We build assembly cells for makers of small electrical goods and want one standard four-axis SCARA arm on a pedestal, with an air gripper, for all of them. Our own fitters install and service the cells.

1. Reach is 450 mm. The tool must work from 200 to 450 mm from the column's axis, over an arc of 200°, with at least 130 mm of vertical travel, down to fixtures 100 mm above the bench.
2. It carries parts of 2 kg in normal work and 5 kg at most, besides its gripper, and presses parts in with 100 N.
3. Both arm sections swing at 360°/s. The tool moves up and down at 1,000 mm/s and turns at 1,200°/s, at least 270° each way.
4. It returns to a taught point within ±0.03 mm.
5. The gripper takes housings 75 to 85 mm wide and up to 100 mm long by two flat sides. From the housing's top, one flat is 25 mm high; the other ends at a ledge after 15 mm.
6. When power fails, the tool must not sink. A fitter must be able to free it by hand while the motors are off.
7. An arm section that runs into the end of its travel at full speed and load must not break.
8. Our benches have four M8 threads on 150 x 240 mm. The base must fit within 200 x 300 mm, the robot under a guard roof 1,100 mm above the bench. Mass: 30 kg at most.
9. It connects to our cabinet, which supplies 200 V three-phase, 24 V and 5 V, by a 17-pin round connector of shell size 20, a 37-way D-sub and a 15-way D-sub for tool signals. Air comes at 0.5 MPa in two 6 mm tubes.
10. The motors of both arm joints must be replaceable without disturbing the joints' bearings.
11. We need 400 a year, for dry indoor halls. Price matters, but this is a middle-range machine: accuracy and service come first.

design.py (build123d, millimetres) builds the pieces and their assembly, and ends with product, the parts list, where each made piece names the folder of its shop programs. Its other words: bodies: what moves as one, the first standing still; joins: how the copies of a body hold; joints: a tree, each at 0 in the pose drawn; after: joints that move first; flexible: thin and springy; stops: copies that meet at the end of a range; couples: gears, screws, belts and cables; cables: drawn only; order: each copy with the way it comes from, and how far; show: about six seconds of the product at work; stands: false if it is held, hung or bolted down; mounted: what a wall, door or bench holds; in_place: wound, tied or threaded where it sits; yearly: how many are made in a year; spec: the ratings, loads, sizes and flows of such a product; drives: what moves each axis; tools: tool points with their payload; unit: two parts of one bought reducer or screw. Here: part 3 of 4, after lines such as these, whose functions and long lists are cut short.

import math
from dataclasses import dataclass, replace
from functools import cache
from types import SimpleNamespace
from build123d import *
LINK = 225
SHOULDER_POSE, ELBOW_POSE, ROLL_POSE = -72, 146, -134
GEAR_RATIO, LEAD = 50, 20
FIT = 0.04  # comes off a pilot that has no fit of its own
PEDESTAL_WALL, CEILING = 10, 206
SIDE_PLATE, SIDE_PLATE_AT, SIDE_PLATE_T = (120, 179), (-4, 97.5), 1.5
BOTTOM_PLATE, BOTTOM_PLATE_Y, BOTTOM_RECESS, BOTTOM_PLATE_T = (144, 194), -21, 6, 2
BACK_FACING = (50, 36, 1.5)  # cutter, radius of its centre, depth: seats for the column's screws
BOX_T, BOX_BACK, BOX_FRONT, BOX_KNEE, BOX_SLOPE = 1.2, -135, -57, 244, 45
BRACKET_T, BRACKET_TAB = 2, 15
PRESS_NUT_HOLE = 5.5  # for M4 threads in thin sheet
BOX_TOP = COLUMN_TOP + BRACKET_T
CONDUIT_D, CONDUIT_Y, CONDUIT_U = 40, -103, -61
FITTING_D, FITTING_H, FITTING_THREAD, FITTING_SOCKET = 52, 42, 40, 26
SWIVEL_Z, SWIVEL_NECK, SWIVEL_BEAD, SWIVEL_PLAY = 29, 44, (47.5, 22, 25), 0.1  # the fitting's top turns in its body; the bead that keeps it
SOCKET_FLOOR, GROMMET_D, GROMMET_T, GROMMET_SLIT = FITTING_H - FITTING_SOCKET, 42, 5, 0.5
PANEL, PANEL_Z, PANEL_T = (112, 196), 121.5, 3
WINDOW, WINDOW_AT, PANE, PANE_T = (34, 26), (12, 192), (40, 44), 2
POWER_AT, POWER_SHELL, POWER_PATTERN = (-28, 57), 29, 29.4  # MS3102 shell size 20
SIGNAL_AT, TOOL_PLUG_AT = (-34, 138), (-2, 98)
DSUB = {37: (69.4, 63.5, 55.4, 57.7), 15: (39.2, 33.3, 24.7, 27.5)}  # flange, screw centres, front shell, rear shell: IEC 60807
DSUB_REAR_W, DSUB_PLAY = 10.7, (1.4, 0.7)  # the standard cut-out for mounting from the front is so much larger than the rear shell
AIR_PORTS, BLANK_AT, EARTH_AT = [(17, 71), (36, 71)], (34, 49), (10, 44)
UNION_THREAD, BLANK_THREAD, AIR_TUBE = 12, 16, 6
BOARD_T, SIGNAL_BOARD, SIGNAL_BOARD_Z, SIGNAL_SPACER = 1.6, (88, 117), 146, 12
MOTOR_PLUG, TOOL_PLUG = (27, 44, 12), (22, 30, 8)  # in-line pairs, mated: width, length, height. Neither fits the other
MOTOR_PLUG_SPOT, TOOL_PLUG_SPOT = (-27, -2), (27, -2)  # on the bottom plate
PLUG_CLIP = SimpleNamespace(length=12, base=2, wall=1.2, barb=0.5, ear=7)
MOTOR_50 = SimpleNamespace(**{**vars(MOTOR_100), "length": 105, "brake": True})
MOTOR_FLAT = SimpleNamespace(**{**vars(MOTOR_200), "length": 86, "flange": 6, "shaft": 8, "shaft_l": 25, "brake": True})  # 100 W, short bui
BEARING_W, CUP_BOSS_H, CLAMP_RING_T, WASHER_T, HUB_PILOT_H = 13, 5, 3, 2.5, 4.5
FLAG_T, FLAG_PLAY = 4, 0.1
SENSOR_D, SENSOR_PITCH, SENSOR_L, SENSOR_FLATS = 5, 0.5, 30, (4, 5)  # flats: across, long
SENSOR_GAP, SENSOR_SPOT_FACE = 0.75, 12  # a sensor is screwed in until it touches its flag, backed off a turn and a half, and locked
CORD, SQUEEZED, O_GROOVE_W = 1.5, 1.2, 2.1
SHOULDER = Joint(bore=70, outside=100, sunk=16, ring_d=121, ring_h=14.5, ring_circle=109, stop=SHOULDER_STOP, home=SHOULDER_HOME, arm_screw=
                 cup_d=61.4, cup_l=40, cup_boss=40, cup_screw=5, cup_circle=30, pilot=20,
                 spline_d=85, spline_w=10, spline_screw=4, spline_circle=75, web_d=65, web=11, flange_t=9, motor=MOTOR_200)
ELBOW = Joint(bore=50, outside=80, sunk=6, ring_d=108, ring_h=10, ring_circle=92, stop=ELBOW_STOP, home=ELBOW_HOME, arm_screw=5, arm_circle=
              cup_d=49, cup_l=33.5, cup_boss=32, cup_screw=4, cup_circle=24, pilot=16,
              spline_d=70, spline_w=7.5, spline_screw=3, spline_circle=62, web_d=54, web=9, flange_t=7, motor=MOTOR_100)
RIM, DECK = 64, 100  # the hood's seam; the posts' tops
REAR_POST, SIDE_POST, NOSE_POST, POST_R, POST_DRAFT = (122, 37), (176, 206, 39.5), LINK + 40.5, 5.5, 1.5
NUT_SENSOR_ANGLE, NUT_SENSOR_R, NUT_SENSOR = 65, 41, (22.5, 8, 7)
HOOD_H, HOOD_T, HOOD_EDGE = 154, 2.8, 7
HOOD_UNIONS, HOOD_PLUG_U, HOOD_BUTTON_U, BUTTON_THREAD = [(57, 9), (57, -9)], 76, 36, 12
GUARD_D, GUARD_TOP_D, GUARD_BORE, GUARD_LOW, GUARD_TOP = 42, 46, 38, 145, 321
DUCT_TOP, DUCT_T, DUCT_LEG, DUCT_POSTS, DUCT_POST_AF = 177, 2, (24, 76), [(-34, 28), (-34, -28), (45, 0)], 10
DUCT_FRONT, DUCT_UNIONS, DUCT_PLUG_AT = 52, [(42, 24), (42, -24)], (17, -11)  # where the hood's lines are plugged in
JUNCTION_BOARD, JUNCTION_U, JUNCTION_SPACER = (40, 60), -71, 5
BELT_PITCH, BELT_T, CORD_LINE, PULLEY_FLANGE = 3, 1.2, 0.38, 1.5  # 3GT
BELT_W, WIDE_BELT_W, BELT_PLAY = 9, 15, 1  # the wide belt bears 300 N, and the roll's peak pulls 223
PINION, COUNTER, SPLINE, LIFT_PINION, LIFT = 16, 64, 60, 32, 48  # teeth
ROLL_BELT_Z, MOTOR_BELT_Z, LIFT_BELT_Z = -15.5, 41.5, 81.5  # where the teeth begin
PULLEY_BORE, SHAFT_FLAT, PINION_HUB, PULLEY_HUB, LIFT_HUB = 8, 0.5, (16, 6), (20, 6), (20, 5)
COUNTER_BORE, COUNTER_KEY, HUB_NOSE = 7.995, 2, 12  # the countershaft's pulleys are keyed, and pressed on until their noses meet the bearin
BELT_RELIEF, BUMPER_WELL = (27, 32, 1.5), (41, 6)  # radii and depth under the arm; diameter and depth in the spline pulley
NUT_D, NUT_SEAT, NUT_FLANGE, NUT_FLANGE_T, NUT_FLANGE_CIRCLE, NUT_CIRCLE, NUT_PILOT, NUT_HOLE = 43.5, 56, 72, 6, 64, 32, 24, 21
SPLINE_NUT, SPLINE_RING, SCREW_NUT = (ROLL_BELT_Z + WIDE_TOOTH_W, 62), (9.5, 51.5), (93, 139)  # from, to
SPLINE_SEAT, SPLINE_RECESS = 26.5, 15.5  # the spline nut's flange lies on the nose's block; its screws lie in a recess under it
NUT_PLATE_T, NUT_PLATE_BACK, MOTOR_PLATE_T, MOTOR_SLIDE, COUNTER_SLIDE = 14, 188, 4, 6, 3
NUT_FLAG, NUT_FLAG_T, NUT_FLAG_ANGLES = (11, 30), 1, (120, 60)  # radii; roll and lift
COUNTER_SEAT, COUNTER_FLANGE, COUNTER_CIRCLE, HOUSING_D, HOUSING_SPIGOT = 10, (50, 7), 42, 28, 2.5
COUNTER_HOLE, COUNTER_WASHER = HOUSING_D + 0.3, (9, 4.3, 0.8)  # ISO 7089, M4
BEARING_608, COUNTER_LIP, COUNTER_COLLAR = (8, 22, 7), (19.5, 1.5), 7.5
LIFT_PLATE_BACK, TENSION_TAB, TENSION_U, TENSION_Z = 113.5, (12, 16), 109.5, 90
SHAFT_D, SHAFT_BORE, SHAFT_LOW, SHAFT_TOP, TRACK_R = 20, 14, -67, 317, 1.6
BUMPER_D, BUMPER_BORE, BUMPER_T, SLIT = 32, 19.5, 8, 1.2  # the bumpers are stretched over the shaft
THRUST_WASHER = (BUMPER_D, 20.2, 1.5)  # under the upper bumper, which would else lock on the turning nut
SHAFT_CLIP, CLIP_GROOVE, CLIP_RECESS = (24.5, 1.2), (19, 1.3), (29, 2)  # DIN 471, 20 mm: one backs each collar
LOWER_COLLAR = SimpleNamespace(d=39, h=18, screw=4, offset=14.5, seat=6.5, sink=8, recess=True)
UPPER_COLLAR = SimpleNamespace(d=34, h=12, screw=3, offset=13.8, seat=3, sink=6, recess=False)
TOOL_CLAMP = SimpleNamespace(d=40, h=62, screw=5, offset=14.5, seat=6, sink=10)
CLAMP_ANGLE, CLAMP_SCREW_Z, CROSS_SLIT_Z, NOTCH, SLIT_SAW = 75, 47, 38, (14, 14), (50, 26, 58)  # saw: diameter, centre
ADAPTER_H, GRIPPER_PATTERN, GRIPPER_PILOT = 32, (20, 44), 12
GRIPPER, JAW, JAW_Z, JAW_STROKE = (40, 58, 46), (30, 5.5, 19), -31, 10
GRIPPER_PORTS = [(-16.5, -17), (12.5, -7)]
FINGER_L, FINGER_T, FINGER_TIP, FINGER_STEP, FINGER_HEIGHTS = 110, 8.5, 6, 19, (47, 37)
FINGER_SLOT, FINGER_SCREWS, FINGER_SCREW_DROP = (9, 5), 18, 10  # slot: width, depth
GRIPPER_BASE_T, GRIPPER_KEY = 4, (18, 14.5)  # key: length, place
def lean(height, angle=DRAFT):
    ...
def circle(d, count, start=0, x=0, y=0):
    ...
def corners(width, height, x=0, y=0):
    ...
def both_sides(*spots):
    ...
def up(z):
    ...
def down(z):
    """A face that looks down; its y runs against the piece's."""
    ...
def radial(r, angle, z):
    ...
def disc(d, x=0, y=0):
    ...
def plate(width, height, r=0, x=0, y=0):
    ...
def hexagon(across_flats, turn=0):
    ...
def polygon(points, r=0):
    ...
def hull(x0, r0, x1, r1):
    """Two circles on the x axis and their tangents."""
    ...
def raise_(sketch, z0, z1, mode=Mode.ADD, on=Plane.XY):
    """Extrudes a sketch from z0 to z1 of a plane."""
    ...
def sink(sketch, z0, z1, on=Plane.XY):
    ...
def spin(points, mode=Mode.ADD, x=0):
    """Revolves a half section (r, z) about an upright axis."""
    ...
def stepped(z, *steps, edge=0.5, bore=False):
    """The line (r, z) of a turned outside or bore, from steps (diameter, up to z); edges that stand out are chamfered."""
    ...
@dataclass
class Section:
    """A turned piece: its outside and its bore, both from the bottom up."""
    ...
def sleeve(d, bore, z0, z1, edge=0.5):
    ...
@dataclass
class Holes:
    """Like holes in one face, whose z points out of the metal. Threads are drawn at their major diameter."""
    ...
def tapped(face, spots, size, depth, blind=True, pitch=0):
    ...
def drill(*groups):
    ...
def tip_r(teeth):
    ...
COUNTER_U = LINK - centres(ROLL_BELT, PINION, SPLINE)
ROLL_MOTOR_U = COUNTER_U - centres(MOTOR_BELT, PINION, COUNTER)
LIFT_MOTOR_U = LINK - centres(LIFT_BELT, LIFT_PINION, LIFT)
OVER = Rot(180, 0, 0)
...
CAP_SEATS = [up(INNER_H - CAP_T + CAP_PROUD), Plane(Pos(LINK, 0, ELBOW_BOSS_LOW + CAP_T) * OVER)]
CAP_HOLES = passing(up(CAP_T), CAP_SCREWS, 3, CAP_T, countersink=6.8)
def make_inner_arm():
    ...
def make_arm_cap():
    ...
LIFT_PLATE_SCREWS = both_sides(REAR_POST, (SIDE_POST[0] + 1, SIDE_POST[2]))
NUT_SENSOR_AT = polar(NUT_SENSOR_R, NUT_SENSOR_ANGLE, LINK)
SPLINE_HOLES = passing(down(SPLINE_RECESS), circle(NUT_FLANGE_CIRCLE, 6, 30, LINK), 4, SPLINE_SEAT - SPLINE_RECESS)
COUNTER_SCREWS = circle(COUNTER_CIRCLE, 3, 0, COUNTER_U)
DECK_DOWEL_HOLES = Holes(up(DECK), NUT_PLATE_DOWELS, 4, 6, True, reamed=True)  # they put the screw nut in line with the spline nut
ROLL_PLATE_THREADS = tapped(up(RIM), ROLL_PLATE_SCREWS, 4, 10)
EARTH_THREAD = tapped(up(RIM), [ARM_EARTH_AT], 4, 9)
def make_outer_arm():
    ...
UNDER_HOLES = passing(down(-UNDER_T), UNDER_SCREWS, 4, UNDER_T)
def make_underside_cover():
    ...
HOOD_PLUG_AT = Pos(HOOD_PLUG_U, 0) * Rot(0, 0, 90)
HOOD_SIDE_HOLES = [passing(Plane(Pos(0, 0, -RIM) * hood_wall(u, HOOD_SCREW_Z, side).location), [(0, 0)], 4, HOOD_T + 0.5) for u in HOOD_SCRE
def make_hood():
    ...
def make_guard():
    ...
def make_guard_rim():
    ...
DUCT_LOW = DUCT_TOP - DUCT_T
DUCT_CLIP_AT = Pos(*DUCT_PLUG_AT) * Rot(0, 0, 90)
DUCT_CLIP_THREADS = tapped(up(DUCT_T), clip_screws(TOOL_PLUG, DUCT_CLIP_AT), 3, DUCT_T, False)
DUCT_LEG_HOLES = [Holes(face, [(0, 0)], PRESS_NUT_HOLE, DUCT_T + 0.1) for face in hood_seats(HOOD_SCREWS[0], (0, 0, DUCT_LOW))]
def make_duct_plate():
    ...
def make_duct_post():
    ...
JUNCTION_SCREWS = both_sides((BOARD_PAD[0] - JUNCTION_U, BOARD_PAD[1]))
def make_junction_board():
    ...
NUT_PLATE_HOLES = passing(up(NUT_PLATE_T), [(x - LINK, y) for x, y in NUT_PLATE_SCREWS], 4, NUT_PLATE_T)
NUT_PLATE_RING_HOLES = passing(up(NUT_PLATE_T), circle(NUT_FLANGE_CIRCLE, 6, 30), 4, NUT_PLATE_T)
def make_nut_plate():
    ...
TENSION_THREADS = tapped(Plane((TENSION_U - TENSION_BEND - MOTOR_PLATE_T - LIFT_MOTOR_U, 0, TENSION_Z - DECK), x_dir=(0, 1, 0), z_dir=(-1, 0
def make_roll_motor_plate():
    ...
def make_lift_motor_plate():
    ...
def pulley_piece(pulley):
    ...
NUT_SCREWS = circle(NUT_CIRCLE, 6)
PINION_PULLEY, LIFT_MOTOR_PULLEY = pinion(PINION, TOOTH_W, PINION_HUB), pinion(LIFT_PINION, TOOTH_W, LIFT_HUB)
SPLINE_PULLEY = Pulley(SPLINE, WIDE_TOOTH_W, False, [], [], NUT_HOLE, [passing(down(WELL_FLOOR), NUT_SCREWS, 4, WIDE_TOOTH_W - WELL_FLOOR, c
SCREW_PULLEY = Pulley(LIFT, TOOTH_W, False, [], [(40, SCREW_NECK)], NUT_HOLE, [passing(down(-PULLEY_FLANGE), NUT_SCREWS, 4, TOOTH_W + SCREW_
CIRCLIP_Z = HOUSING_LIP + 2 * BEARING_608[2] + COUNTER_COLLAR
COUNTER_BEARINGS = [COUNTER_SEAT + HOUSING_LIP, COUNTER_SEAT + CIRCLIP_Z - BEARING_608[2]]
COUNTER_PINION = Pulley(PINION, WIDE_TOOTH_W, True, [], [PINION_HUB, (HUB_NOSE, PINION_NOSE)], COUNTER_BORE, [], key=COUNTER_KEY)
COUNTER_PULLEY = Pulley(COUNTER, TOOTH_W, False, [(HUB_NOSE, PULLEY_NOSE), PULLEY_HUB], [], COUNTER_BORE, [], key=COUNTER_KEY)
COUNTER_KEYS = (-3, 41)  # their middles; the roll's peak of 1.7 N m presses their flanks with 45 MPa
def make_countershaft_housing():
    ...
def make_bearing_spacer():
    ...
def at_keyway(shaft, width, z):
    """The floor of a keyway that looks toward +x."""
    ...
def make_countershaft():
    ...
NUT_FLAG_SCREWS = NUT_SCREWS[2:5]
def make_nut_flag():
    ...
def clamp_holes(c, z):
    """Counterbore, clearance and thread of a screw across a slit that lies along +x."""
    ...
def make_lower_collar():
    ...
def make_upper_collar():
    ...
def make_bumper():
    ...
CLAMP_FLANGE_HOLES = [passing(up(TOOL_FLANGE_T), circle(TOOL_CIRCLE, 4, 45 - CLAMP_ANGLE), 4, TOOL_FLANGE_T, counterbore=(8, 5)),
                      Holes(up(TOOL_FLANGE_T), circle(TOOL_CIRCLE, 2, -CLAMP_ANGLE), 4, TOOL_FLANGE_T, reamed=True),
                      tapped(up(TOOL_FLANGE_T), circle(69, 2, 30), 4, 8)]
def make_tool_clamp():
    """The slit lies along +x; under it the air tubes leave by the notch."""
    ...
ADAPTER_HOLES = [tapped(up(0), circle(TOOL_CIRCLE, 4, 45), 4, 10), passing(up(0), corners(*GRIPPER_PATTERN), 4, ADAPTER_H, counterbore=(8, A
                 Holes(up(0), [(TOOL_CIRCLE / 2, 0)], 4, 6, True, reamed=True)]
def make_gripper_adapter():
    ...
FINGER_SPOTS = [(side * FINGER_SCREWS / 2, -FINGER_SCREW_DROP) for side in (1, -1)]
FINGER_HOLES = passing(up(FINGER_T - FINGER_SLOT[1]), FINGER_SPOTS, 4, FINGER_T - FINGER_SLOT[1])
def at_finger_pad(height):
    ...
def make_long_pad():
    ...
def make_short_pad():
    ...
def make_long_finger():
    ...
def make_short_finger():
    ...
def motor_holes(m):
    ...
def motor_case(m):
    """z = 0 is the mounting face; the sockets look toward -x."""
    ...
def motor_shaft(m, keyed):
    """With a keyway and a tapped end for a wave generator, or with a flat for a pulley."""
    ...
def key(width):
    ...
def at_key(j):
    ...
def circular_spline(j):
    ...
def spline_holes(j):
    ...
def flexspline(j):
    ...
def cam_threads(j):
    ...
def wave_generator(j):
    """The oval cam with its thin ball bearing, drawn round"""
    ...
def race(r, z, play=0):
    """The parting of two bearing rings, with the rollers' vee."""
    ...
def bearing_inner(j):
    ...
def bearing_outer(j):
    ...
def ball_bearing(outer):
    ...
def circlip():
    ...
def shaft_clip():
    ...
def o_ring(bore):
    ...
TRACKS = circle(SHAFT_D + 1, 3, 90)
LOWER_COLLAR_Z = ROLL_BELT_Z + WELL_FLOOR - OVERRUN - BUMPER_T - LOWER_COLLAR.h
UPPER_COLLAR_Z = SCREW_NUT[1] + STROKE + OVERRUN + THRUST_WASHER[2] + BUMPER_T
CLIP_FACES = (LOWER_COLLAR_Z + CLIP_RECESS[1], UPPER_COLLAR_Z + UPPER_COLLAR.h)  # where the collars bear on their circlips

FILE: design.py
@cache
def screw_spline_shaft():
    """Hollow, with three spline tracks, a right-hand ball track and a circlip groove at each collar."""
    first = SPLINE_NUT[0] - LEAD
    helix = Edge.make_helix(LEAD, LEAD, SHAFT_D / 2 + 0.6, (0, 0, first))
    turn = Solid.sweep(Plane.XZ.location * disc(2 * TRACK_R, SHAFT_D / 2 + 0.6, first).face(), helix, is_frenet=True)
    with BuildPart() as shaft:
        sleeve(SHAFT_D - 0.01, SHAFT_BORE, SHAFT_LOW, SHAFT_TOP).spin()
        for z in (CLIP_FACES[0] - CLIP_GROOVE[1], CLIP_FACES[1]):
            sink(pierced(disc(SHAFT_D + 1), [(0, 0)], CLIP_GROOVE[0]), z, z + CLIP_GROOVE[1])
        for k in range(int((SHAFT_TOP - first) // LEAD)):
            add(Pos(0, 0, k * LEAD) * turn, mode=Mode.SUBTRACT, clean=False)
        with BuildSketch(up(SHAFT_LOW)), Locations(*TRACKS):
            Circle(TRACK_R + 0.3)
        extrude(amount=SHAFT_TOP - SHAFT_LOW, mode=Mode.SUBTRACT, clean=False)
    return shaft.part


SCREW_RING = (DECK - NUT_FLANGE_T, DECK + NUT_PLATE_T + 6)  # its flange hangs under the nut plate
SPLINE_NUT_THREADS = [tapped(down(SPLINE_NUT[0]), NUT_SCREWS, 4, 11), tapped(up(SPLINE_NUT[1]), NUT_SCREWS, 4, 10)]
SCREW_NUT_THREADS = tapped(down(SCREW_NUT[0]), NUT_SCREWS, 4, 10)
SPLINE_RING_THREADS = tapped(down(SPLINE_SEAT), circle(NUT_FLANGE_CIRCLE, 6, 30), 4, NUT_FLANGE_T, False)
SCREW_RING_THREADS = tapped(up(DECK), circle(NUT_FLANGE_CIRCLE, 6, 30), 4, NUT_FLANGE_T, False)


def nut_races(ring, play=0):
    return [*race(NUT_D / 2, ring[0] + 4.5, play), *race(NUT_D / 2, ring[1] - 4.5, play)]


def rotary_nut(span, ring, threads, splined):
    low, top, bore, pilot = *span, SHAFT_D / 2 + 0.03, (NUT_PILOT - FIT) / 2
    with BuildPart() as nut:
        spin([(bore, low - 2), (pilot, low - 2), (pilot, low), (NUT_D / 2, low), *nut_races(ring), (NUT_D / 2, top), (bore, top)])
        for spot in TRACKS * splined:
            raise_(disc(2 * TRACK_R + 0.54, *spot), low + 4, top - 4)
        drill(*threads)
    return nut.part


def nut_bearing_ring(span, flange, holes):
    """flange: the height of its underside."""
    low, top = span
    steps = [(NUT_SEAT - 0.02, flange)] * (flange > low) + [(NUT_FLANGE, flange + NUT_FLANGE_T), (NUT_SEAT - 0.02, top)]
    with BuildPart() as ring:
        Section(stepped(low, *steps), [(NUT_D / 2 + 0.5, low), *nut_races(span, 0.05), (NUT_D / 2 + 0.5, top)]).spin()
        drill(holes)
    return ring.part


def belt(teeth, distance, other, width=BELT_W):
    """Its back, lying on the tips of both pulleys, without the teeth"""
    with BuildPart() as band:
        raise_(hull(0, tip_r(teeth) + BELT_T, distance, tip_r(other) + BELT_T), 0, width)
        sink(hull(0, tip_r(teeth), distance, tip_r(other)), 0, width)
    return band.part


def rod_sensor():
    """z = 0 is the sensing face; the tail has flats for a spanner."""
    across, length = SENSOR_FLATS
    with BuildPart() as sensor:
        Section(stepped(0, (SENSOR_D, SENSOR_L), edge=0.3)).spin()
        for side in (1, -1):
            sink(plate(across, SENSOR_D, 0, side * across), SENSOR_L - length, SENSOR_L)
    return sensor.part


def block_sensor():
    """The screw is the origin; the head lies toward -x."""
    length, width, height = NUT_SENSOR
    return flat_piece(pierced(plate(length, width, 1, 4.5 - length / 2), [(0, 0)], 3.2), height)


def conduit_fitting():
    """The fixed part: it is screwed to the sheet and holds the grommet."""
    bead, low, top = SWIVEL_BEAD
    with BuildPart() as fitting:
        Section(stepped(-12, (FITTING_THREAD, 0), (FITTING_D - 3, 20), (FITTING_D - 1, 26), (FITTING_D - 3, SWIVEL_Z)),
                stepped(-12, (32, SOCKET_FLOOR), (CONDUIT_D + 1, low), (bead + 2 * SWIVEL_PLAY, top), (SWIVEL_NECK + 2 * SWIVEL_PLAY, SWIVEL_Z), bore=True)).spin()
        with BuildSketch():
            RegularPolygon(FITTING_D / 2 + 0.5, 8, rotation=22.5)
            Circle(FITTING_THREAD / 2 + 2, mode=Mode.SUBTRACT)
        extrude(amount=12)
    return fitting.part


def conduit_swivel():
    """The fitting's turning part: the conduit clips into it, and so isn't twisted when the arm swings."""
    bead, low, top = SWIVEL_BEAD
    with BuildPart() as swivel:
        Section(stepped(low + SWIVEL_PLAY, (bead, top - SWIVEL_PLAY), (SWIVEL_NECK, SWIVEL_Z + SWIVEL_PLAY), (FITTING_D, FITTING_H)),
                stepped(low + SWIVEL_PLAY, (CONDUIT_D + 1, FITTING_H), bore=True)).spin()
        with Locations((0, 0, FITTING_H - 6)), PolarLocations(FITTING_D / 2, 4, 45):
            Box(3, 9, 8, mode=Mode.SUBTRACT)
    return swivel.part


def lock_nut(thread, across_flats, height):
    return flat_piece(pierced(hexagon(across_flats, 30), [(0, 0)], thread), height)


PRESS_NUT = (1.8, 3.2)  # collar, body


def press_nut():
    with BuildPart() as nut:
        raise_(hexagon(7), 0, PRESS_NUT[1])
        raise_(disc(PRESS_NUT_HOLE + 0.04), -PRESS_NUT[0], 0)
        sink(disc(4), -PRESS_NUT[0], PRESS_NUT[1])
    return nut.part


LUG_T, LUG_REACH, LUG_H = 0.8, 8.5, 10
STAR_WASHER, LARGE_STAR_WASHER = (8, 4.3, 0.5), (10, 5.3, 0.6)  # DIN 6798 A, M4 and M5


def washer(outside, bore, t):
    return turned_piece(sleeve(outside, bore, 0, t, 0))


def earth_lug():
    """A ring terminal whose barrel stands upright at +x."""
    with BuildPart() as lug:
        raise_(pierced(hull(0, 4, LUG_REACH, 2.2), [(0, 0)], 4.3), 0, LUG_T)
        raise_(disc(4, LUG_REACH), LUG_T, LUG_H)
    return lug.part


DSUB_DEPTH = 10


def dsub(ways):
    flange, _, shell, rear = DSUB[ways]
    mouth = [(-shell / 2, 4), (-shell / 2 + 1.4, -4), (shell / 2 - 1.4, -4), (shell / 2, 4)]
    with BuildPart() as connector:
        raise_(pierced(plate(flange, 12.6, 1), dsub_screws(ways), 3.2), 0, 1)
        raise_(polygon(mouth, 2.4), 1, 7)
        raise_(plate(rear, DSUB_REAR_W, 2.5), -DSUB_DEPTH, 0)
        with BuildSketch(up(7)), Locations(*[((k - (ways - 1) / 2) * 1.385, 1.42 * (-1) ** k) for k in range(ways)]):
            Rectangle(1.2, 1.2)
        extrude(amount=-4, mode=Mode.SUBTRACT)
    return connector.part


def jack_screw():
    with BuildPart() as post:
        raise_(pierced(hexagon(4.8, 30), [(0, 0)], 2.5), 1, 5)
        raise_(hexagon(4.8, 30), 0, 1)
        raise_(disc(3), -7, 0)
    return post.part


def power_connector():
    with BuildPart() as connector:
        raise_(pierced(plate(38, 38, 4), corners(POWER_PATTERN, POWER_PATTERN), 3.3), 0, 2)
        Section(stepped(-12, (POWER_SHELL - 1, 0), (31.8, 19))).spin()
        sink(disc(26), 5, 19)
        with BuildSketch(up(5)), Locations((0, 0), *circle(10, 6), *circle(19, 10)):
            Circle(0.8)
        extrude(amount=9)
        raise_(plate(2.5, 3, 0, 0, 13), 5, 18)
    return connector.part


UNION_LOW, UNION_TOP = -16, 18


def air_union():
    with BuildPart() as union:
        raise_(hexagon(14, 30), 0, 4)
        Section(stepped(UNION_LOW, (UNION_THREAD, 0), (11.5, 14), (9, 16), (12, UNION_TOP), edge=0.3)).spin()
        sink(disc(AIR_TUBE + 0.1), UNION_LOW, UNION_TOP)
    return union.part


def plug_pair(plug):
    """Both halves of an in-line connector, mated along y, with their latch. It lies on its clip's base."""
    (width, length, height), low = plug, PLUG_CLIP.base
    with BuildPart() as pair:
        raise_(plate(width, length, 1), low, low + height)
        raise_(plate(6, 14, 1, 0, 5), low + height, low + height + 2)
    return pair.part


def plug_clip(plug):
    c, half, top = PLUG_CLIP, plug[0] / 2, PLUG_CLIP.base + plug[2]
    jaw = [(half, 0), (half + c.wall, 0), (half + c.wall, top + 2.5), (half + c.barb, top + 2.5), (half - c.barb, top + c.barb), (half, top)]
    with BuildPart() as clip:
        raise_(pierced(plate(2 * (half + c.wall + c.ear), c.length, 2), clip_screws(plug), 3.2), 0, c.base)
        for side in (1, -1):
            raise_(polygon([(side * x, z) for x, z in jaw]), -c.length / 2, c.length / 2, on=Plane.XZ)
    return clip.part


def capped_stud(thread, length, head, height):
    return turned_piece(Section(stepped(-length, (thread, 0), (head, height - 1), (head - 5, height), edge=0.3)))


def board_spacer():
    return flat_piece(pierced(hexagon(5.5), [(0, 0)], 3), SIGNAL_SPACER)


GRIPPER_THREADS = tapped(up(0), corners(*GRIPPER_PATTERN), 4, 9)
GRIPPER_FACE = Plane.YZ.offset(GRIPPER[0] / 2)

PORT_THREADS = tapped(GRIPPER_FACE, GRIPPER_PORTS, 5, 4.5)
JAW_FACE = Plane((0, GRIPPER[1] / 2 + JAW[1], JAW_Z + FINGER_SCREW_DROP), x_dir=(-1, 0, 0), z_dir=(0, 1, 0))
JAW_THREADS = tapped(JAW_FACE, FINGER_SPOTS, 4, JAW[1], False)
RACK, PINION_R, PISTON_END, PISTON_L = (5, 12), 4, -27, 8


def rack_section(wider=0, play=0):
    return plate(RACK[0] + wider + play, RACK[1] + play, 0, PINION_R + (RACK[0] + wider) / 2, JAW_Z)


def gripper_pinion():
    return turned_piece(Section(stepped(JAW_Z - RACK[1] / 2, (2 * PINION_R - 0.02, JAW_Z + RACK[1] / 2))))


def gripper_body():
    depth, width, height = GRIPPER
    with BuildPart() as body:
        raise_(plate(depth, width, 1), GRIPPER_BASE_T - height, 0)
        for side in (0, 180):
            face, end = Plane(Rot(0, 0, side) * GRIPPER_FACE.location), Plane(Rot(0, 0, side) * Plane.XZ.location)
            raise_(plate(width - 2, 10, 0, 0, -33), 0, 0.6, on=face)
            sink(rack_section(0, 0.1), -width / 2, -PISTON_END, end)
            sink(rack_section(4, 0.1), -PISTON_END - PISTON_L - JAW_STROKE, -PISTON_END, end)
        sink(disc(2 * PINION_R + 0.1), JAW_Z - RACK[1] / 2 - 0.05, JAW_Z + RACK[1] / 2 + 0.05)
        sink(plate(GRIPPER_KEY[0], 3.5, 0, GRIPPER_KEY[1], GRIPPER_BASE_T + 1.75 - height), -5, 1, GRIPPER_FACE)
        sink(disc(GRIPPER_PILOT), -3, 0)
        drill(GRIPPER_THREADS, PORT_THREADS, Holes(GRIPPER_FACE.offset(0.6), [(-3.5, -32.5), (17, -32.5)], 2.6, 3))
    return body.part


def gripper_base():
    """The bright plate under the body, with the key that stands out of it."""
    (depth, width, height), (length, place) = GRIPPER, GRIPPER_KEY
    middle = GRIPPER_BASE_T - 1.5 - height
    with BuildPart() as base:
        raise_(plate(depth, width, 1), -height, GRIPPER_BASE_T - height)
        raise_(plate(length, 3, 0, place, middle), 0, 1.5, on=GRIPPER_FACE)
        drill(Holes(GRIPPER_FACE.offset(1.5), [(place + side * 1.8, middle) for side in (1, -1)], 2, 1.5))
    return base.part


def gripper_jaw():
    """A rack with its piston; the other jaw is the same, turned about."""
    half = GRIPPER[1] / 2
    with BuildPart() as jaw:
        raise_(plate(JAW[0], JAW[2], 1, 0, JAW_Z), -half - JAW[1], -half, on=Plane.XZ)
        raise_(rack_section(), -half, -PISTON_END, on=Plane.XZ)
        raise_(rack_section(4), -PISTON_END - PISTON_L, -PISTON_END, on=Plane.XZ)
        drill(JAW_THREADS)
    return jaw.part


def hose_nipple():
    with BuildPart() as nipple:
        raise_(hexagon(7), 0, 3)
        Section(stepped(-3.5, (5, 0), (6, 7), edge=0.3)).spin()
        sink(disc(2.5), -3.5, 7)
    return nipple.part


# ================================================================ standard fasteners
HEADS = {"ISO4762": {3: (5.5, 3), 4: (7, 4), 5: (8.5, 5), 6: (10, 6), 8: (13, 8)}, "ISO7045": {3: (5.6, 2.4), 4: (8, 3.1)}, "ISO7380": {4: (7.6, 2.2), 5: (9.5, 2.75)}}
KEYS = {3: 2.5, 4: 3, 5: 4, 6: 5, 8: 6}
NUTS = {"ISO4032 M3": (3, 5.5, 2.4), "ISO4032 M4": (4, 7, 3.2), "ISO4035 M5x0.5": (5, 8, 2.5)}


@cache
def standard(name):
    if name in NUTS:
        return lock_nut(*NUTS[name])
    norm, size = name.split()
    d, length = map(int, size.lstrip("M").split("x"))
    if norm == "ISO2338":
        return turned_piece(Section(stepped(0, (d, length), edge=0.4)))
    shank = [(0, -length), (0.38 * d, -length), (d / 2, 0.12 * d - length)]
    head, high = HEADS.get(norm, {}).get(d, (0, 0))
    r = head / 2
    crown = {"ISO4762": [(d / 2, 0), (r, 0), (r, 0.9 * high), (0.9 * r, high)],
             "ISO7045": [(d / 2, 0), (r, 0), (r, 0.45 * high), (0.85 * r, 0.78 * high), (0.6 * r, high)],
             "ISO7380": [(d / 2, 0), (r, 0), (r, 0.15 * high), (0.8 * r, 0.6 * high), (0.45 * r, high)],
             "ISO10642": [(d / 2, -0.62 * d), (1.12 * d, 0)], "ISO4026": [(d / 2, 0)]}[norm]
    with BuildPart() as screw:
        spin([*shank, *crown, (0, high)])
        if norm == "ISO7045":
            for sizes in ((0.55 * head, 0.12 * head), (0.12 * head, 0.55 * head)):
                sink(plate(*sizes), 0.35 * high, high)
        else:
            sink(hexagon(KEYS[d] * (1 if norm == "ISO4762" else 0.6 if norm == "ISO4026" else 0.8)), high - 0.45 * d, high)
    return screw.part


def on(frame, *groups, lift=0):
    """Places on holes of a piece that stands at frame."""
    return [frame * place for holes in groups for place in holes.places(lift)]


def spots_on(frame, spots, z=0):
    return [frame * Pos(x, y, z) for x, y in spots]


AT_SIDE_PLATE, AT_BOTTOM_PLATE = SIDE_SEAT.location, BOTTOM_SEAT.location
AT_SIGNAL_BOARD = AT_PANEL * Pos(0, SIGNAL_BOARD_Z, -SIGNAL_SPACER) * Rot(0, 180, 0)
AT_EARTH_STUD = AT_PANEL * Pos(*EARTH_AT) * OVER
EARTH_LEVELS = [k * (STAR_WASHER[2] + LUG_T + NUTS["ISO4032 M4"][2]) for k in range(3)]  # each lead has a toothed washer and a nut of its own
AT_PEDESTAL_EARTH = PEDESTAL_EARTH_THREAD.places()[0] * Rot(0, 0, 90)
AT_MOTOR_PLUG, AT_TOOL_PLUG = spots_on(AT_BOTTOM_PLATE * down(0).location, [MOTOR_PLUG_SPOT, TOOL_PLUG_SPOT])
AT_SENSORS = [frame * sensor_axis(j).offset(SENSOR_GAP).location for frame, j in ((AT_SHOULDER, SHOULDER), (AT_ELBOW, ELBOW))]
AT_BASE_FITTING = Pos(0, CONDUIT_Y, BOX_TOP)
AT_DUCT = AT_OUTER * Pos(0, 0, DUCT_LOW)
AT_DUCT_TOP = AT_OUTER * Pos(0, 0, DUCT_TOP)
AT_DUCT_PLUG = AT_DUCT_TOP * DUCT_CLIP_AT
AT_ARM_FITTING = AT_OUTER * Pos(CONDUIT_U, 0, DUCT_TOP)
AT_JUNCTION = AT_OUTER * Pos(JUNCTION_U, 0, RIM + JUNCTION_SPACER)
AT_HOOD_TOP = AT_HOOD * Pos(0, 0, HOOD_H)
AT_NUT_PLATE = AT_SHAFT * Pos(0, 0, DECK)
AT_ROLL_PLATE = AT_OUTER * Pos(ROLL_MOTOR_U, 0, RIM)
AT_LIFT_PLATE = AT_OUTER * Pos(LIFT_MOTOR_U, 0, DECK)
AT_ROLL_MOTOR = AT_ROLL_PLATE * Pos(0, 0, MOTOR_PLATE_T) * OVER
AT_LIFT_MOTOR = AT_LIFT_PLATE * Pos(0, 0, MOTOR_PLATE_T) * OVER
AT_ROLL_PINION = AT_OUTER * Pos(ROLL_MOTOR_U, 0, MOTOR_BELT_Z)
AT_COUNTER_PINION = AT_COUNTER * Pos(0, 0, ROLL_BELT_Z)
AT_COUNTER_PULLEY = AT_COUNTER * Pos(0, 0, MOTOR_BELT_Z)
AT_LIFT_PULLEY = AT_OUTER * Pos(LIFT_MOTOR_U, 0, LIFT_BELT_Z)
AT_SPLINE_PULLEY = AT_SHAFT * Pos(0, 0, ROLL_BELT_Z)
AT_SCREW_PULLEY = AT_SHAFT * Pos(0, 0, LIFT_BELT_Z)
AT_NUT_FLAGS = [AT_SHAFT * Pos(0, 0, z) * Rot(0, 0, angle) for z, angle in zip((SPLINE_NUT[1], LIFT_BELT_Z - PULLEY_FLANGE - NUT_FLAG_T), NUT_FLAG_ANGLES)]
AT_NUT_SENSOR = AT_OUTER * Pos(*NUT_SENSOR_AT, RIM) * Rot(0, 0, NUT_SENSOR_ANGLE)
AT_LOWER_COLLAR = AT_SHAFT * Pos(0, 0, LOWER_COLLAR_Z) * Rot(0, 0, ROLL_POSE + CLAMP_ANGLE + 180)
AT_UPPER_COLLAR = AT_SHAFT * Pos(0, 0, UPPER_COLLAR_Z)
AT_CAPS = [AT_INNER * seat.location for seat in CAP_SEATS]
AT_JAWS = [AT_GRIPPER, AT_GRIPPER * Rot(0, 0, 180)]
AT_FINGERS = [jaw * JAW_FACE.location for jaw in AT_JAWS]
POST_BACK = REAR_POST[0] - POST_R - 0.5 - lean(DECK - TENSION_Z + 2, POST_DRAFT)  # where a tension screw bears


def clamp_screw(frame, c, z):
    return on(frame, clamp_holes(c, z)[1])


def set_screw(frame, pulley, length):
    return [frame * radial(tip + length, angle, pulley.holes[0].face.origin.Z).location for tip, angle in ((PULLEY_BORE / 2 - SHAFT_FLAT, 0), (PULLEY_BORE / 2, 90))]


def joint_fasteners(name, j, housing, hub, ring, end):
    """The screws of one geared joint; ring and end are the lengths of those that differ."""
    motor, cap = housing * Pos(0, 0, j.motor_face), "ISO4762 M{}x{}".format
    return {f"{name} ring screw": (cap(4, ring), on(housing, ring_holes(j)[0], lift=-4.5)),
            f"{name} stop bolt": (cap(j.stop.bolt, j.stop.sleeve_h + j.stop.bolt), on(housing, ring_holes(j)[1], lift=j.stop.sleeve_h)),
            f"{name} spline screw": (cap(j.spline_screw, 4 * j.spline_screw), on(housing, spline_holes(j))),
            f"{name} flange screw": (cap(j.spline_screw, 4 * j.spline_screw), on(motor, flange_holes(j)[1])),
            f"{name} motor screw": (cap(j.motor.screw, 4 * j.motor.screw - 4), on(motor, motor_holes(j.motor))),
            f"{name} end screw": (cap(j.motor.end_screw, end), [housing * Pos(0, 0, j.cam_top + WASHER_T)]),
            f"{name} cam screw": (cap(3, 8), on(housing, cam_threads(j), lift=WASHER_T)),
            f"{name} cup screw": (cap(j.cup_screw, 16), on(hub, hub_holes(j)[0], lift=CUP_BOSS_H + CLAMP_RING_T)),
            f"{name} arm screw": (cap(j.arm_screw, 35), spots_on(hub, arm_screws(j), j.arm_seat)),
            f"{name} dowel": ("ISO2338 4x12", on(hub, hub_holes(j)[2], lift=-6)),
            f"{name} keeper screw": ("ISO10642 M3x8", on(hub * at_lug(j), keeper_holes(j))),
            f"{name} flag screw": ("ISO10642 M3x10", on(hub, hub_holes(j)[3], lift=FLAG_T)),
            f"{name} sensor nut": ("ISO4035 M5x0.5", sensor_holes(j, housing)[1].places())}


FASTENERS = {
    **joint_fasteners("Shoulder", SHOULDER, AT_SHOULDER, AT_SHOULDER_HUB, 20, 12),
    **joint_fasteners("Elbow", ELBOW, AT_ELBOW, AT_ELBOW_HUB, 16, 10),
    "Column screw": ("ISO4762 M6x25", spots_on(Pos(0, 0, CEILING + BACK_FACING[2]) * OVER, COLUMN_SCREWS)),
    "Column dowel": ("ISO2338 4x12", PAD_DOWEL_HOLE.places(-6)),
    "Bottom plate screw": ("ISO7045 M4x8", BOTTOM_THREADS.places(BOTTOM_PLATE_T)),
    "Side plate screw": ("ISO7045 M4x8", SIDE_THREADS.places(SIDE_PLATE_T + STAR_WASHER[2])),
    "Panel screw": ("ISO7045 M4x10", PANEL_THREADS.places(PANEL_T + STAR_WASHER[2])),
    "Window screw": ("ISO7045 M3x5", on(AT_PANEL, PANE_THREADS, lift=PANE_T)),
    "Power connector screw": ("ISO7045 M3x6", on(AT_PANEL, POWER_THREADS, lift=2)),
    "Spacer screw": ("ISO7045 M3x8", spots_on(AT_PANEL_FACE * Pos(0, SIGNAL_BOARD_Z), SIGNAL_BOARD_SCREWS)),
    "Signal board screw": ("ISO7045 M3x6", spots_on(AT_SIGNAL_BOARD, SIGNAL_BOARD_SCREWS, BOARD_T)),
    "Earth screw": ("ISO7045 M4x20", spots_on(AT_PANEL_FACE, [EARTH_AT])),
    "Earth nut": ("ISO4032 M4", [AT_EARTH_STUD * Pos(0, 0, z + STAR_WASHER[2] + LUG_T) for z in EARTH_LEVELS]),
    "Harness plug screw": ("ISO7045 M3x5", on(AT_BOTTOM_PLATE, PLUG_THREADS, lift=PLUG_CLIP.base)),
    "Duct plug screw": ("ISO7045 M3x5", on(AT_DUCT, DUCT_CLIP_THREADS, lift=PLUG_CLIP.base)),
    "Pedestal earth screw": ("ISO4762 M4x8", [AT_PEDESTAL_EARTH * Pos(0, 0, STAR_WASHER[2] + LUG_T)]),
    "Arm earth screw": ("ISO4762 M4x8", on(AT_OUTER, EARTH_THREAD, lift=STAR_WASHER[2] + LUG_T)),
    "Bracket screw": ("ISO7380 M5x12", on(AT_COLUMN, BRACKET_THREADS, lift=BRACKET_T + LARGE_STAR_WASHER[2])),
    "Box back screw": ("ISO7045 M4x8", on(AT_COLUMN, BRACKET_TAB_HOLES, lift=BOX_T + STAR_WASHER[2])),
    "Box side screw": ("ISO7045 M4x8", on(AT_COLUMN, *RIB_THREADS, lift=BOX_T + STAR_WASHER[2])),
    "Shoulder cap screw": ("ISO10642 M3x8", on(AT_CAPS[0], CAP_HOLES)),
    "Elbow cap screw": ("ISO10642 M3x8", on(AT_CAPS[1], CAP_HOLES)),
    "Spline ring screw": ("ISO4762 M4x16", on(AT_OUTER, SPLINE_HOLES)),
    "Spline pulley screw": ("ISO4762 M4x16", on(AT_SPLINE_PULLEY, SPLINE_PULLEY.holes[0], lift=-4.5)),
    "Roll flag screw": ("ISO4762 M4x8", spots_on(AT_NUT_FLAGS[0], NUT_FLAG_SCREWS, NUT_FLAG_T)),
    "Countershaft screw": ("ISO4762 M4x16", [place * OVER for place in spots_on(AT_OUTER, COUNTER_SCREWS, BELT_RELIEF[2] - COUNTER_WASHER[2])]),
    "Roll pinion set screw": ("ISO4026 M3x4", set_screw(AT_ROLL_PINION, PINION_PULLEY, 4)),
    "Lift pulley set screw": ("ISO4026 M3x6", set_screw(AT_LIFT_PULLEY, LIFT_MOTOR_PULLEY, 6)),
    "Roll motor screw": ("ISO4762 M4x10", on(AT_ROLL_MOTOR, motor_holes(MOTOR_50))),
    "Roll plate screw": ("ISO4762 M4x12", on(AT_OUTER, ROLL_PLATE_THREADS, lift=MOTOR_PLATE_T)),
    "Nut sensor screw": ("ISO7045 M3x20", [AT_NUT_SENSOR * Pos(0, 0, 2 * NUT_SENSOR[2])]),
    "Screw ring screw": ("ISO4762 M4x20", on(AT_NUT_PLATE, NUT_PLATE_RING_HOLES)),
    "Screw pulley screw": ("ISO4762 M4x20", spots_on(AT_NUT_FLAGS[1] * Rot(0, 180, 0), NUT_FLAG_SCREWS, -NUT_FLAG_T)),
    "Lift flag screw": ("ISO4762 M4x20", spots_on(AT_NUT_FLAGS[1] * OVER, NUT_FLAG_SCREWS)),
    "Nut plate screw": ("ISO4762 M4x25", on(AT_NUT_PLATE, NUT_PLATE_HOLES)),
    "Nut plate dowel": ("ISO2338 4x12", on(AT_OUTER, DECK_DOWEL_HOLES, lift=-6)),
    "Lift motor screw": ("ISO4762 M5x10", on(AT_LIFT_MOTOR, motor_holes(MOTOR_FLAT))),
    "Lift plate screw": ("ISO4762 M4x12", spots_on(AT_OUTER, LIFT_PLATE_SCREWS, DECK + MOTOR_PLATE_T)),
    "Tension screw": ("ISO4762 M4x20", [AT_OUTER * Pos(POST_BACK - 20, v, TENSION_Z) * Rot(0, -90, 0) for _, v in both_sides(REAR_POST)]),
    "Tension nut": ("ISO4032 M4", on(AT_LIFT_PLATE, TENSION_THREADS)),
    "Lower collar screw": ("ISO4762 M4x16", clamp_screw(AT_LOWER_COLLAR, LOWER_COLLAR, LOWER_COLLAR.h / 2)),
    "Upper collar screw": ("ISO4762 M3x10", clamp_screw(AT_UPPER_COLLAR, UPPER_COLLAR, UPPER_COLLAR.h / 2)),
    "Underside screw": ("ISO7380 M4x8", on(AT_OUTER, UNDER_HOLES)),
    "Junction board screw": ("ISO7045 M3x12", spots_on(AT_JUNCTION, JUNCTION_SCREWS, BOARD_T)),
    "Duct plate screw": ("ISO4762 M5x10", spots_on(AT_DUCT, DUCT_POSTS, DUCT_T)),
    "Hood screw": ("ISO7045 M4x10", on(AT_HOOD, *HOOD_SIDE_HOLES)),
    "Hood connector nut": ("ISO4032 M3", [place * OVER * Rot(0, 0, 90) for place in spots_on(AT_HOOD_TOP, dsub_screws(15, HOOD_PLUG_AT), -HOOD_T)]),
    "Tool clamp screw": ("ISO4762 M5x16", clamp_screw(AT_CLAMP, TOOL_CLAMP, CLAMP_SCREW_Z)),
    "Tool flange screw": ("ISO4762 M4x20", on(AT_CLAMP, CLAMP_FLANGE_HOLES[0], lift=-5)),
    "Tool dowel": ("ISO2338 4x12", on(AT_TOOL, ADAPTER_HOLES[2], lift=-6)),
    "Gripper screw": ("ISO4762 M4x20", on(AT_TOOL, ADAPTER_HOLES[1], lift=12 - ADAPTER_H)),
    "Long finger screw": ("ISO4762 M4x8", on(AT_FINGERS[0], FINGER_HOLES)),
    "Short finger screw": ("ISO4762 M4x8", on(AT_FINGERS[1], FINGER_HOLES)),
}

# fittings that come in several copies
PLACES = {
    "Panel jack screw": on(AT_PANEL, DSUB_THREADS, lift=1),
    "Hood jack screw": spots_on(AT_HOOD_TOP, dsub_screws(15, HOOD_PLUG_AT), 1),
    "Panel union nut": [place * OVER for place in spots_on(AT_PANEL, AIR_PORTS)],
    "Hood union": spots_on(AT_HOOD_TOP, HOOD_UNIONS),
    "Hood lock nut": [place * OVER for place in spots_on(AT_HOOD_TOP, [*HOOD_UNIONS, (HOOD_BUTTON_U, 0)], -HOOD_T)],
    "Board spacer": spots_on(AT_PANEL * Pos(0, SIGNAL_BOARD_Z), SIGNAL_BOARD_SCREWS, -SIGNAL_SPACER),
    "Junction spacer": spots_on(AT_JUNCTION, JUNCTION_SCREWS, -JUNCTION_SPACER),
    **{f"{name} stop pad": [hub * at_lug(j) * Pos(0, 0, j.stop.groove_h) * side for side in (Pos(0, 0, -stop_pad_h(j)), OVER)]
       for name, j, hub in (("Shoulder", SHOULDER, AT_SHOULDER_HUB), ("Elbow", ELBOW, AT_ELBOW_HUB))},
    "Countershaft washer": [place * OVER for place in spots_on(AT_OUTER, COUNTER_SCREWS, BELT_RELIEF[2])],
    "Countershaft key": [AT_COUNTER * at_keyway(PULLEY_BORE, COUNTER_KEY, z) for z in COUNTER_KEYS],
    # toothed washers bond the painted covers; each bites on a land that is masked from the paint
    "Panel washer": PANEL_THREADS.places(PANEL_T),
    "Side plate washer": SIDE_THREADS.places(SIDE_PLATE_T),
    "Box washer": on(AT_COLUMN, BRACKET_TAB_HOLES, *RIB_THREADS, lift=BOX_T),
    "Bracket washer": on(AT_COLUMN, BRACKET_THREADS, lift=BRACKET_T),
    "Duct union": spots_on(AT_DUCT_TOP, DUCT_UNIONS),
    "Duct lock nut": [place * OVER for place in spots_on(AT_DUCT, DUCT_UNIONS)],
    "Shaft circlip": [AT_SHAFT * Pos(0, 0, z) for z in (CLIP_FACES[0] - SHAFT_CLIP[1], CLIP_FACES[1])],
    "Duct post": spots_on(AT_OUTER, DUCT_POSTS, RIM),
    "Hose nipple": on(AT_GRIPPER, PORT_THREADS),
    "Bracket nut": [place * OVER for place in on(AT_COLUMN, BRACKET_TAB_HOLES, lift=-BRACKET_T)],
    "Duct leg nut": [place * OVER for place in on(AT_DUCT, *DUCT_LEG_HOLES, lift=-DUCT_T - 0.01)],
    "Earth washer": [*(AT_EARTH_STUD * Pos(0, 0, z) for z in EARTH_LEVELS), AT_PEDESTAL_EARTH, *on(AT_OUTER, EARTH_THREAD)],
    "Earth lug": [*(AT_EARTH_STUD * Pos(0, 0, z + STAR_WASHER[2]) * Rot(0, 0, angle) for z, angle in zip(EARTH_LEVELS, (180, -110, -45))),
                  AT_PEDESTAL_EARTH * Pos(0, 0, STAR_WASHER[2]), *on(AT_OUTER, EARTH_THREAD, lift=STAR_WASHER[2])],
    "Grommet": [AT_BASE_FITTING * Pos(0, 0, SOCKET_FLOOR + GROMMET_T) * Rot(AT_OUTER.orientation) * Rot(0, 180, 0), AT_ARM_FITTING * Pos(0, 0, SOCKET_FLOOR)],
}


def fasteners(name):
    size, places = FASTENERS[name]
    return [place * standard(size) for place in places]


def placed(name, piece):
    return [place * piece for place in PLACES[name]]


def at_clamp_ring(j):
    return Pos(0, 0, j.cup_top - CUP_BOSS_H - CLAMP_RING_T)


def at_web_seal(j):
    return Pos(0, 0, j.motor_face + sum(flange_groove(j)[1:]) / 2)


if __name__ == "__main__":
    S, E = SHOULDER, ELBOW
    assembly = Compound(children=[
        Location() * make_pedestal(),  # Pedestal-1
        AT_BOTTOM_PLATE * make_bottom_plate(),  # Bottom plate-1
        AT_SIDE_PLATE * make_side_plate(),  # Side plate-1
        AT_COLUMN * make_column(),  # Column-1
        AT_COLUMN * make_conduit_bracket(),  # Conduit bracket-1
        AT_BOX * make_box_cover(),  # Box cover-1
        *[place * conduit_fitting() for place in (AT_BASE_FITTING, AT_ARM_FITTING)],  # Conduit fitting
        *[place * conduit_swivel() for place in (AT_BASE_FITTING, AT_ARM_FITTING)],  # Conduit swivel
        *[place * Pos(0, 0, -t) * OVER * lock_nut(FITTING_THREAD, 46, 6) for place, t in ((AT_BASE_FITTING, BRACKET_T), (AT_ARM_FITTING, DUCT_T))],  # Conduit nut
        AT_PANEL * make_connector_panel(),  # Connector panel-1
        AT_PANEL_FACE * Pos(*WINDOW_AT) * make_window(),  # Window-1
        AT_PANEL_FACE * Pos(*POWER_AT) * power_connector(),  # Power connector-1
        AT_PANEL_FACE * SIGNAL_PLUG_AT * dsub(37),  # Signal connector-1
        *[place * dsub(15) for place in (AT_PANEL_FACE * Pos(*TOOL_PLUG_AT), AT_HOOD_TOP * HOOD_PLUG_AT)],  # Tool connector
        *placed("Panel jack screw", jack_screw()),  # Panel jack screw
        *placed("Grommet", make_grommet()),  # Grommet
        *placed("Bracket nut", press_nut()),  # Bracket nut
        *placed("Duct leg nut", press_nut()),  # Duct leg nut
        *placed("Earth lug", earth_lug()),  # Earth lug
        *placed("Earth washer", washer(*STAR_WASHER)),  # Earth washer
        *placed("Panel washer", washer(*STAR_WASHER)),  # Panel washer
        *placed("Side plate washer", washer(*STAR_WASHER)),  # Side plate washer
        *placed("Box washer", washer(*STAR_WASHER)),  # Box washer
        *placed("Bracket washer", washer(*LARGE_STAR_WASHER)),  # Bracket washer
        AT_MOTOR_PLUG * plug_pair(MOTOR_PLUG),  # Harness plug-1
        AT_MOTOR_PLUG * plug_clip(MOTOR_PLUG),  # Harness plug clip-1
        AT_TOOL_PLUG * plug_pair(TOOL_PLUG),  # Tool plug-1
        *[place * plug_clip(TOOL_PLUG) for place in (AT_TOOL_PLUG, AT_DUCT_PLUG)],  # Tool plug clip
        AT_PANEL_FACE * Pos(*AIR_PORTS[0]) * air_union(),  # Red air port-1
        AT_PANEL_FACE * Pos(*AIR_PORTS[1]) * air_union(),  # White air port-1
        *placed("Panel union nut", lock_nut(UNION_THREAD, 14, 4)),  # Panel union nut
        AT_PANEL_FACE * Pos(*BLANK_AT) * capped_stud(BLANK_THREAD, 8, 21, 12),  # Blanking plug-1
        AT_PANEL * Pos(*BLANK_AT) * OVER * lock_nut(BLANK_THREAD, 20, 4),  # Blanking plug nut-1
        *placed("Board spacer", board_spacer()),  # Board spacer
        AT_SIGNAL_BOARD * make_signal_board(),  # Signal board-1

        AT_SHOULDER * Pos(0, 0, S.motor_face) * motor_case(S.motor),  # Shoulder motor-1
        AT_SHOULDER * Pos(0, 0, S.motor_face) * motor_shaft(S.motor, True),  # Shoulder motor shaft-1
        AT_SHOULDER * Pos(0, 0, S.motor_face) * make_shoulder_motor_flange(),  # Shoulder motor flange-1
        AT_SHOULDER * Pos(0, 0, S.motor_face + SQUEEZED / 2) * o_ring(S.motor.pilot),  # Shoulder motor seal-1
        AT_SHOULDER * at_web_seal(S) * o_ring(S.web_d - 3),  # Shoulder web seal-1
        AT_SHOULDER * at_key(S) * key(S.motor.key),  # Shoulder key-1
        AT_SHOULDER * wave_generator(S),  # Shoulder wave generator-1
        AT_SHOULDER * Pos(0, 0, S.cam_top) * make_shoulder_end_washer(),  # Shoulder end washer-1
        AT_SHOULDER * circular_spline(S),  # Shoulder circular spline-1
        AT_SHOULDER_HUB * flexspline(S),  # Shoulder flexspline-1
        AT_SHOULDER_HUB * at_clamp_ring(S) * make_shoulder_clamp_ring(),  # Shoulder clamp ring-1
        AT_SHOULDER_HUB * make_shoulder_hub(),  # Shoulder hub-1
        AT_SHOULDER_HUB * bearing_inner(S),  # Shoulder bearing inner-1
        AT_SHOULDER * bearing_outer(S),  # Shoulder bearing outer-1
        AT_SHOULDER * make_shoulder_ring(),  # Shoulder ring-1
        AT_SHOULDER_HUB * Pos(0, 0, S.flag_low) * make_shoulder_flag(),  # Shoulder flag-1
        AT_SHOULDER_HUB * at_lug(S) * make_shoulder_pad_keeper(),  # Shoulder pad keeper-1
        AT_ELBOW * Pos(0, 0, E.motor_face) * motor_case(E.motor),  # Elbow motor-1
        AT_ELBOW * Pos(0, 0, E.motor_face) * motor_shaft(E.motor, True),  # Elbow motor shaft-1
        AT_ELBOW * Pos(0, 0, E.motor_face) * make_elbow_motor_flange(),  # Elbow motor flange-1
        AT_ELBOW * Pos(0, 0, E.motor_face + SQUEEZED / 2) * o_ring(E.motor.pilot),  # Elbow motor seal-1
        AT_ELBOW * at_web_seal(E) * o_ring(E.web_d - 3),  # Elbow web seal-1
        AT_ELBOW * at_key(E) * key(E.motor.key),  # Elbow key-1
        AT_ELBOW * wave_generator(E),  # Elbow wave generator-1
        AT_ELBOW * Pos(0, 0, E.cam_top) * make_elbow_end_washer(),  # Elbow end washer-1
        AT_ELBOW * circular_spline(E),  # Elbow circular spline-1
        AT_ELBOW_HUB * flexspline(E),  # Elbow flexspline-1
        AT_ELBOW_HUB * at_clamp_ring(E) * make_elbow_clamp_ring(),  # Elbow clamp ring-1
        AT_ELBOW_HUB * make_elbow_hub(),  # Elbow hub-1
        AT_ELBOW_HUB * bearing_inner(E),  # Elbow bearing inner-1
        AT_ELBOW * bearing_outer(E),  # Elbow bearing outer-1
        AT_ELBOW * make_elbow_ring(),  # Elbow ring-1
        AT_ELBOW_HUB * Pos(0, 0, E.flag_low) * make_elbow_flag(),  # Elbow flag-1
        AT_ELBOW_HUB * at_lug(E) * make_elbow_pad_keeper(),  # Elbow pad keeper-1
        *placed("Shoulder stop pad", make_shoulder_stop_pad()),  # Shoulder stop pad
        *placed("Elbow stop pad", make_elbow_stop_pad()),  # Elbow stop pad
        AT_SHOULDER * ring_holes(S)[1].places()[0] * make_shoulder_stop_sleeve(),  # Shoulder stop sleeve-1
        AT_ELBOW * ring_holes(E)[1].places()[0] * make_elbow_stop_sleeve(),  # Elbow stop sleeve-1
        *[place * rod_sensor() for place in AT_SENSORS],  # Joint home sensor
        AT_INNER * make_inner_arm(),  # Inner arm-1
        *[place * make_arm_cap() for place in AT_CAPS],  # Arm cap
        AT_OUTER * make_outer_arm(),  # Outer arm-1
        AT_OUTER * make_underside_cover(),  # Underside cover-1
        AT_ROLL_PLATE * make_roll_motor_plate(),  # Roll motor plate-1
        AT_ROLL_MOTOR * Rot(0, 0, -90) * motor_case(MOTOR_50),  # Roll motor-1
        AT_ROLL_MOTOR * motor_shaft(MOTOR_50, False),  # Roll motor shaft-1
        AT_ROLL_PINION * pulley_piece(PINION_PULLEY),  # Pinion pulley-1
        AT_COUNTER_PINION * pulley_piece(COUNTER_PINION),  # Counter pinion-1
        *placed("Countershaft washer", washer(*COUNTER_WASHER)),  # Countershaft washer
        AT_COUNTER * Pos(0, 0, COUNTER_SEAT) * make_countershaft_housing(),  # Countershaft housing-1
        AT_COUNTER * make_countershaft(),  # Countershaft-1
        *placed("Countershaft key", key(COUNTER_KEY)),  # Countershaft key
        *[AT_COUNTER * Pos(0, 0, z) * ball_bearing(True) for z in COUNTER_BEARINGS],  # Countershaft bearing outer
        *[AT_COUNTER * Pos(0, 0, z) * ball_bearing(False) for z in COUNTER_BEARINGS],  # Countershaft bearing inner
        AT_COUNTER * Pos(0, 0, COUNTER_BEARINGS[1] - COUNTER_COLLAR) * make_bearing_spacer(),  # Bearing spacer-1
        AT_COUNTER * Pos(0, 0, COUNTER_SEAT + CIRCLIP_Z + 0.05) * circlip(),  # Circlip-1
        AT_COUNTER_PULLEY * pulley_piece(COUNTER_PULLEY),  # Counter pulley-1
        AT_ROLL_PINION * Pos(0, 0, BELT_PLAY / 2) * belt(PINION, COUNTER_U - ROLL_MOTOR_U, COUNTER),  # Roll motor belt-1
        AT_COUNTER_PINION * Pos(0, 0, BELT_PLAY / 2) * belt(PINION, LINK - COUNTER_U, SPLINE, WIDE_BELT_W),  # Roll belt-1
        AT_SPLINE_PULLEY * pulley_piece(SPLINE_PULLEY),  # Spline pulley-1
        AT_SHAFT * rotary_nut(SPLINE_NUT, SPLINE_RING, SPLINE_NUT_THREADS, True),  # Spline nut-1
        AT_SHAFT * nut_bearing_ring(SPLINE_RING, SPLINE_SEAT, SPLINE_RING_THREADS),  # Spline nut bearing-1
        *[place * make_nut_flag() for place in AT_NUT_FLAGS],  # Nut flag
        *[AT_NUT_SENSOR * Pos(0, 0, k * NUT_SENSOR[2]) * block_sensor() for k in (0, 1)],  # Nut home sensor
        AT_NUT_PLATE * make_nut_plate(),  # Nut plate-1
        AT_SHAFT * rotary_nut(SCREW_NUT, SCREW_RING, [SCREW_NUT_THREADS], False),  # Screw nut-1
        AT_SHAFT * nut_bearing_ring(SCREW_RING, SCREW_RING[0], SCREW_RING_THREADS),  # Screw nut bearing-1
        AT_SHAFT * screw_spline_shaft(),  # Shaft-1
        AT_SCREW_PULLEY * pulley_piece(SCREW_PULLEY),  # Screw pulley-1
        AT_LIFT_PLATE * make_lift_motor_plate(),  # Lift motor plate-1
        AT_LIFT_MOTOR * Rot(0, 0, 90) * motor_case(MOTOR_FLAT),  # Lift motor-1
        AT_LIFT_MOTOR * motor_shaft(MOTOR_FLAT, False),  # Lift motor shaft-1
        AT_LIFT_PULLEY * pulley_piece(LIFT_MOTOR_PULLEY),  # Lift motor pulley-1
        AT_LIFT_PULLEY * Pos(0, 0, BELT_PLAY / 2) * belt(LIFT_PINION, LINK - LIFT_MOTOR_U, LIFT),  # Lift belt-1
        AT_LOWER_COLLAR * make_lower_collar(),  # Lower collar-1
        AT_UPPER_COLLAR * make_upper_collar(),  # Upper collar-1
        *[place * make_bumper() for place in (AT_LOWER_COLLAR * Pos(0, 0, LOWER_COLLAR.h), AT_UPPER_COLLAR * Pos(0, 0, -BUMPER_T))],  # Bumper
        AT_UPPER_COLLAR * Pos(0, 0, -BUMPER_T - THRUST_WASHER[2]) * washer(*THRUST_WASHER),  # Thrust washer-1
        *placed("Shaft circlip", shaft_clip()),  # Shaft circlip
        *placed("Junction spacer", turned_piece(sleeve(6, 3.2, 0, JUNCTION_SPACER, 0))),  # Junction spacer
        AT_JUNCTION * make_junction_board(),  # Junction board-1
        *placed("Duct post", make_duct_post()),  # Duct post
        AT_DUCT * make_duct_plate(),  # Duct plate-1
        *placed("Duct union", air_union()),  # Duct union
        AT_DUCT_PLUG * plug_pair(TOOL_PLUG),  # Duct plug-1
        *placed("Duct lock nut", lock_nut(UNION_THREAD, 14, 4)),  # Duct lock nut
        AT_HOOD * make_hood(),  # Hood-1
        AT_SHAFT * Pos(0, 0, GUARD_LOW) * make_guard(),  # Guard-1
        AT_SHAFT * Pos(0, 0, GUARD_TOP) * make_guard_rim(),  # Guard rim-1
        *placed("Hood union", air_union()),  # Hood union
        AT_HOOD_TOP * Pos(HOOD_BUTTON_U, 0) * capped_stud(BUTTON_THREAD, 20, 14, 2.5),  # Brake release button-1
        *placed("Hood lock nut", lock_nut(UNION_THREAD, 14, 4)),  # Hood lock nut
        *placed("Hood jack screw", jack_screw()),  # Hood jack screw
        AT_CLAMP * make_tool_clamp(),  # Tool clamp-1
        AT_TOOL * make_gripper_adapter(),  # Gripper adapter-1
        AT_GRIPPER * gripper_body(),  # Gripper body-1
        AT_GRIPPER * gripper_base(),  # Gripper base-1
        *[place * gripper_jaw() for place in AT_JAWS],  # Gripper jaw
        AT_GRIPPER * gripper_pinion(),  # Gripper pinion-1
        *placed("Hose nipple", hose_nipple()),  # Hose nipple
        AT_FINGERS[0] * make_long_finger(),  # Long finger-1
        AT_FINGERS[1] * make_short_finger(),  # Short finger-1
        AT_FINGERS[0] * at_finger_pad(FINGER_HEIGHTS[0]) * make_long_pad(),  # Long pad-1
        AT_FINGERS[1] * at_finger_pad(FINGER_HEIGHTS[1]) * make_short_pad(),  # Short pad-1
        *fasteners("Shoulder ring screw"),  # Shoulder ring screw
        *fasteners("Shoulder stop bolt"),  # Shoulder stop bolt
        *fasteners("Shoulder spline screw"),  # Shoulder spline screw
        *fasteners("Shoulder flange screw"),  # Shoulder flange screw
        *fasteners("Shoulder motor screw"),  # Shoulder motor screw
        *fasteners("Shoulder end screw"),  # Shoulder end screw
        *fasteners("Shoulder cam screw"),  # Shoulder cam screw
        *fasteners("Shoulder cup screw"),  # Shoulder cup screw
        *fasteners("Shoulder arm screw"),  # Shoulder arm screw
        *fasteners("Shoulder dowel"),  # Shoulder dowel
        *fasteners("Shoulder keeper screw"),  # Shoulder keeper screw
        *fasteners("Shoulder flag screw"),  # Shoulder flag screw
        *fasteners("Shoulder sensor nut"),  # Shoulder sensor nut
        *fasteners("Elbow ring screw"),  # Elbow ring screw
        *fasteners("Elbow stop bolt"),  # Elbow stop bolt
        *fasteners("Elbow spline screw"),  # Elbow spline screw
        *fasteners("Elbow flange screw"),  # Elbow flange screw
        *fasteners("Elbow motor screw"),  # Elbow motor screw
        *fasteners("Elbow end screw"),  # Elbow end screw
        *fasteners("Elbow cam screw"),  # Elbow cam screw
        *fasteners("Elbow cup screw"),  # Elbow cup screw
        *fasteners("Elbow arm screw"),  # Elbow arm screw
        *fasteners("Elbow dowel"),  # Elbow dowel
        *fasteners("Elbow keeper screw"),  # Elbow keeper screw
        *fasteners("Elbow flag screw"),  # Elbow flag screw
        *fasteners("Elbow sensor nut"),  # Elbow sensor nut
        *fasteners("Column screw"),  # Column screw
        *fasteners("Column dowel"),  # Column dowel
        *fasteners("Bottom plate screw"),  # Bottom plate screw
        *fasteners("Harness plug screw"),  # Harness plug screw
        *fasteners("Side plate screw"),  # Side plate screw
        *fasteners("Panel screw"),  # Panel screw
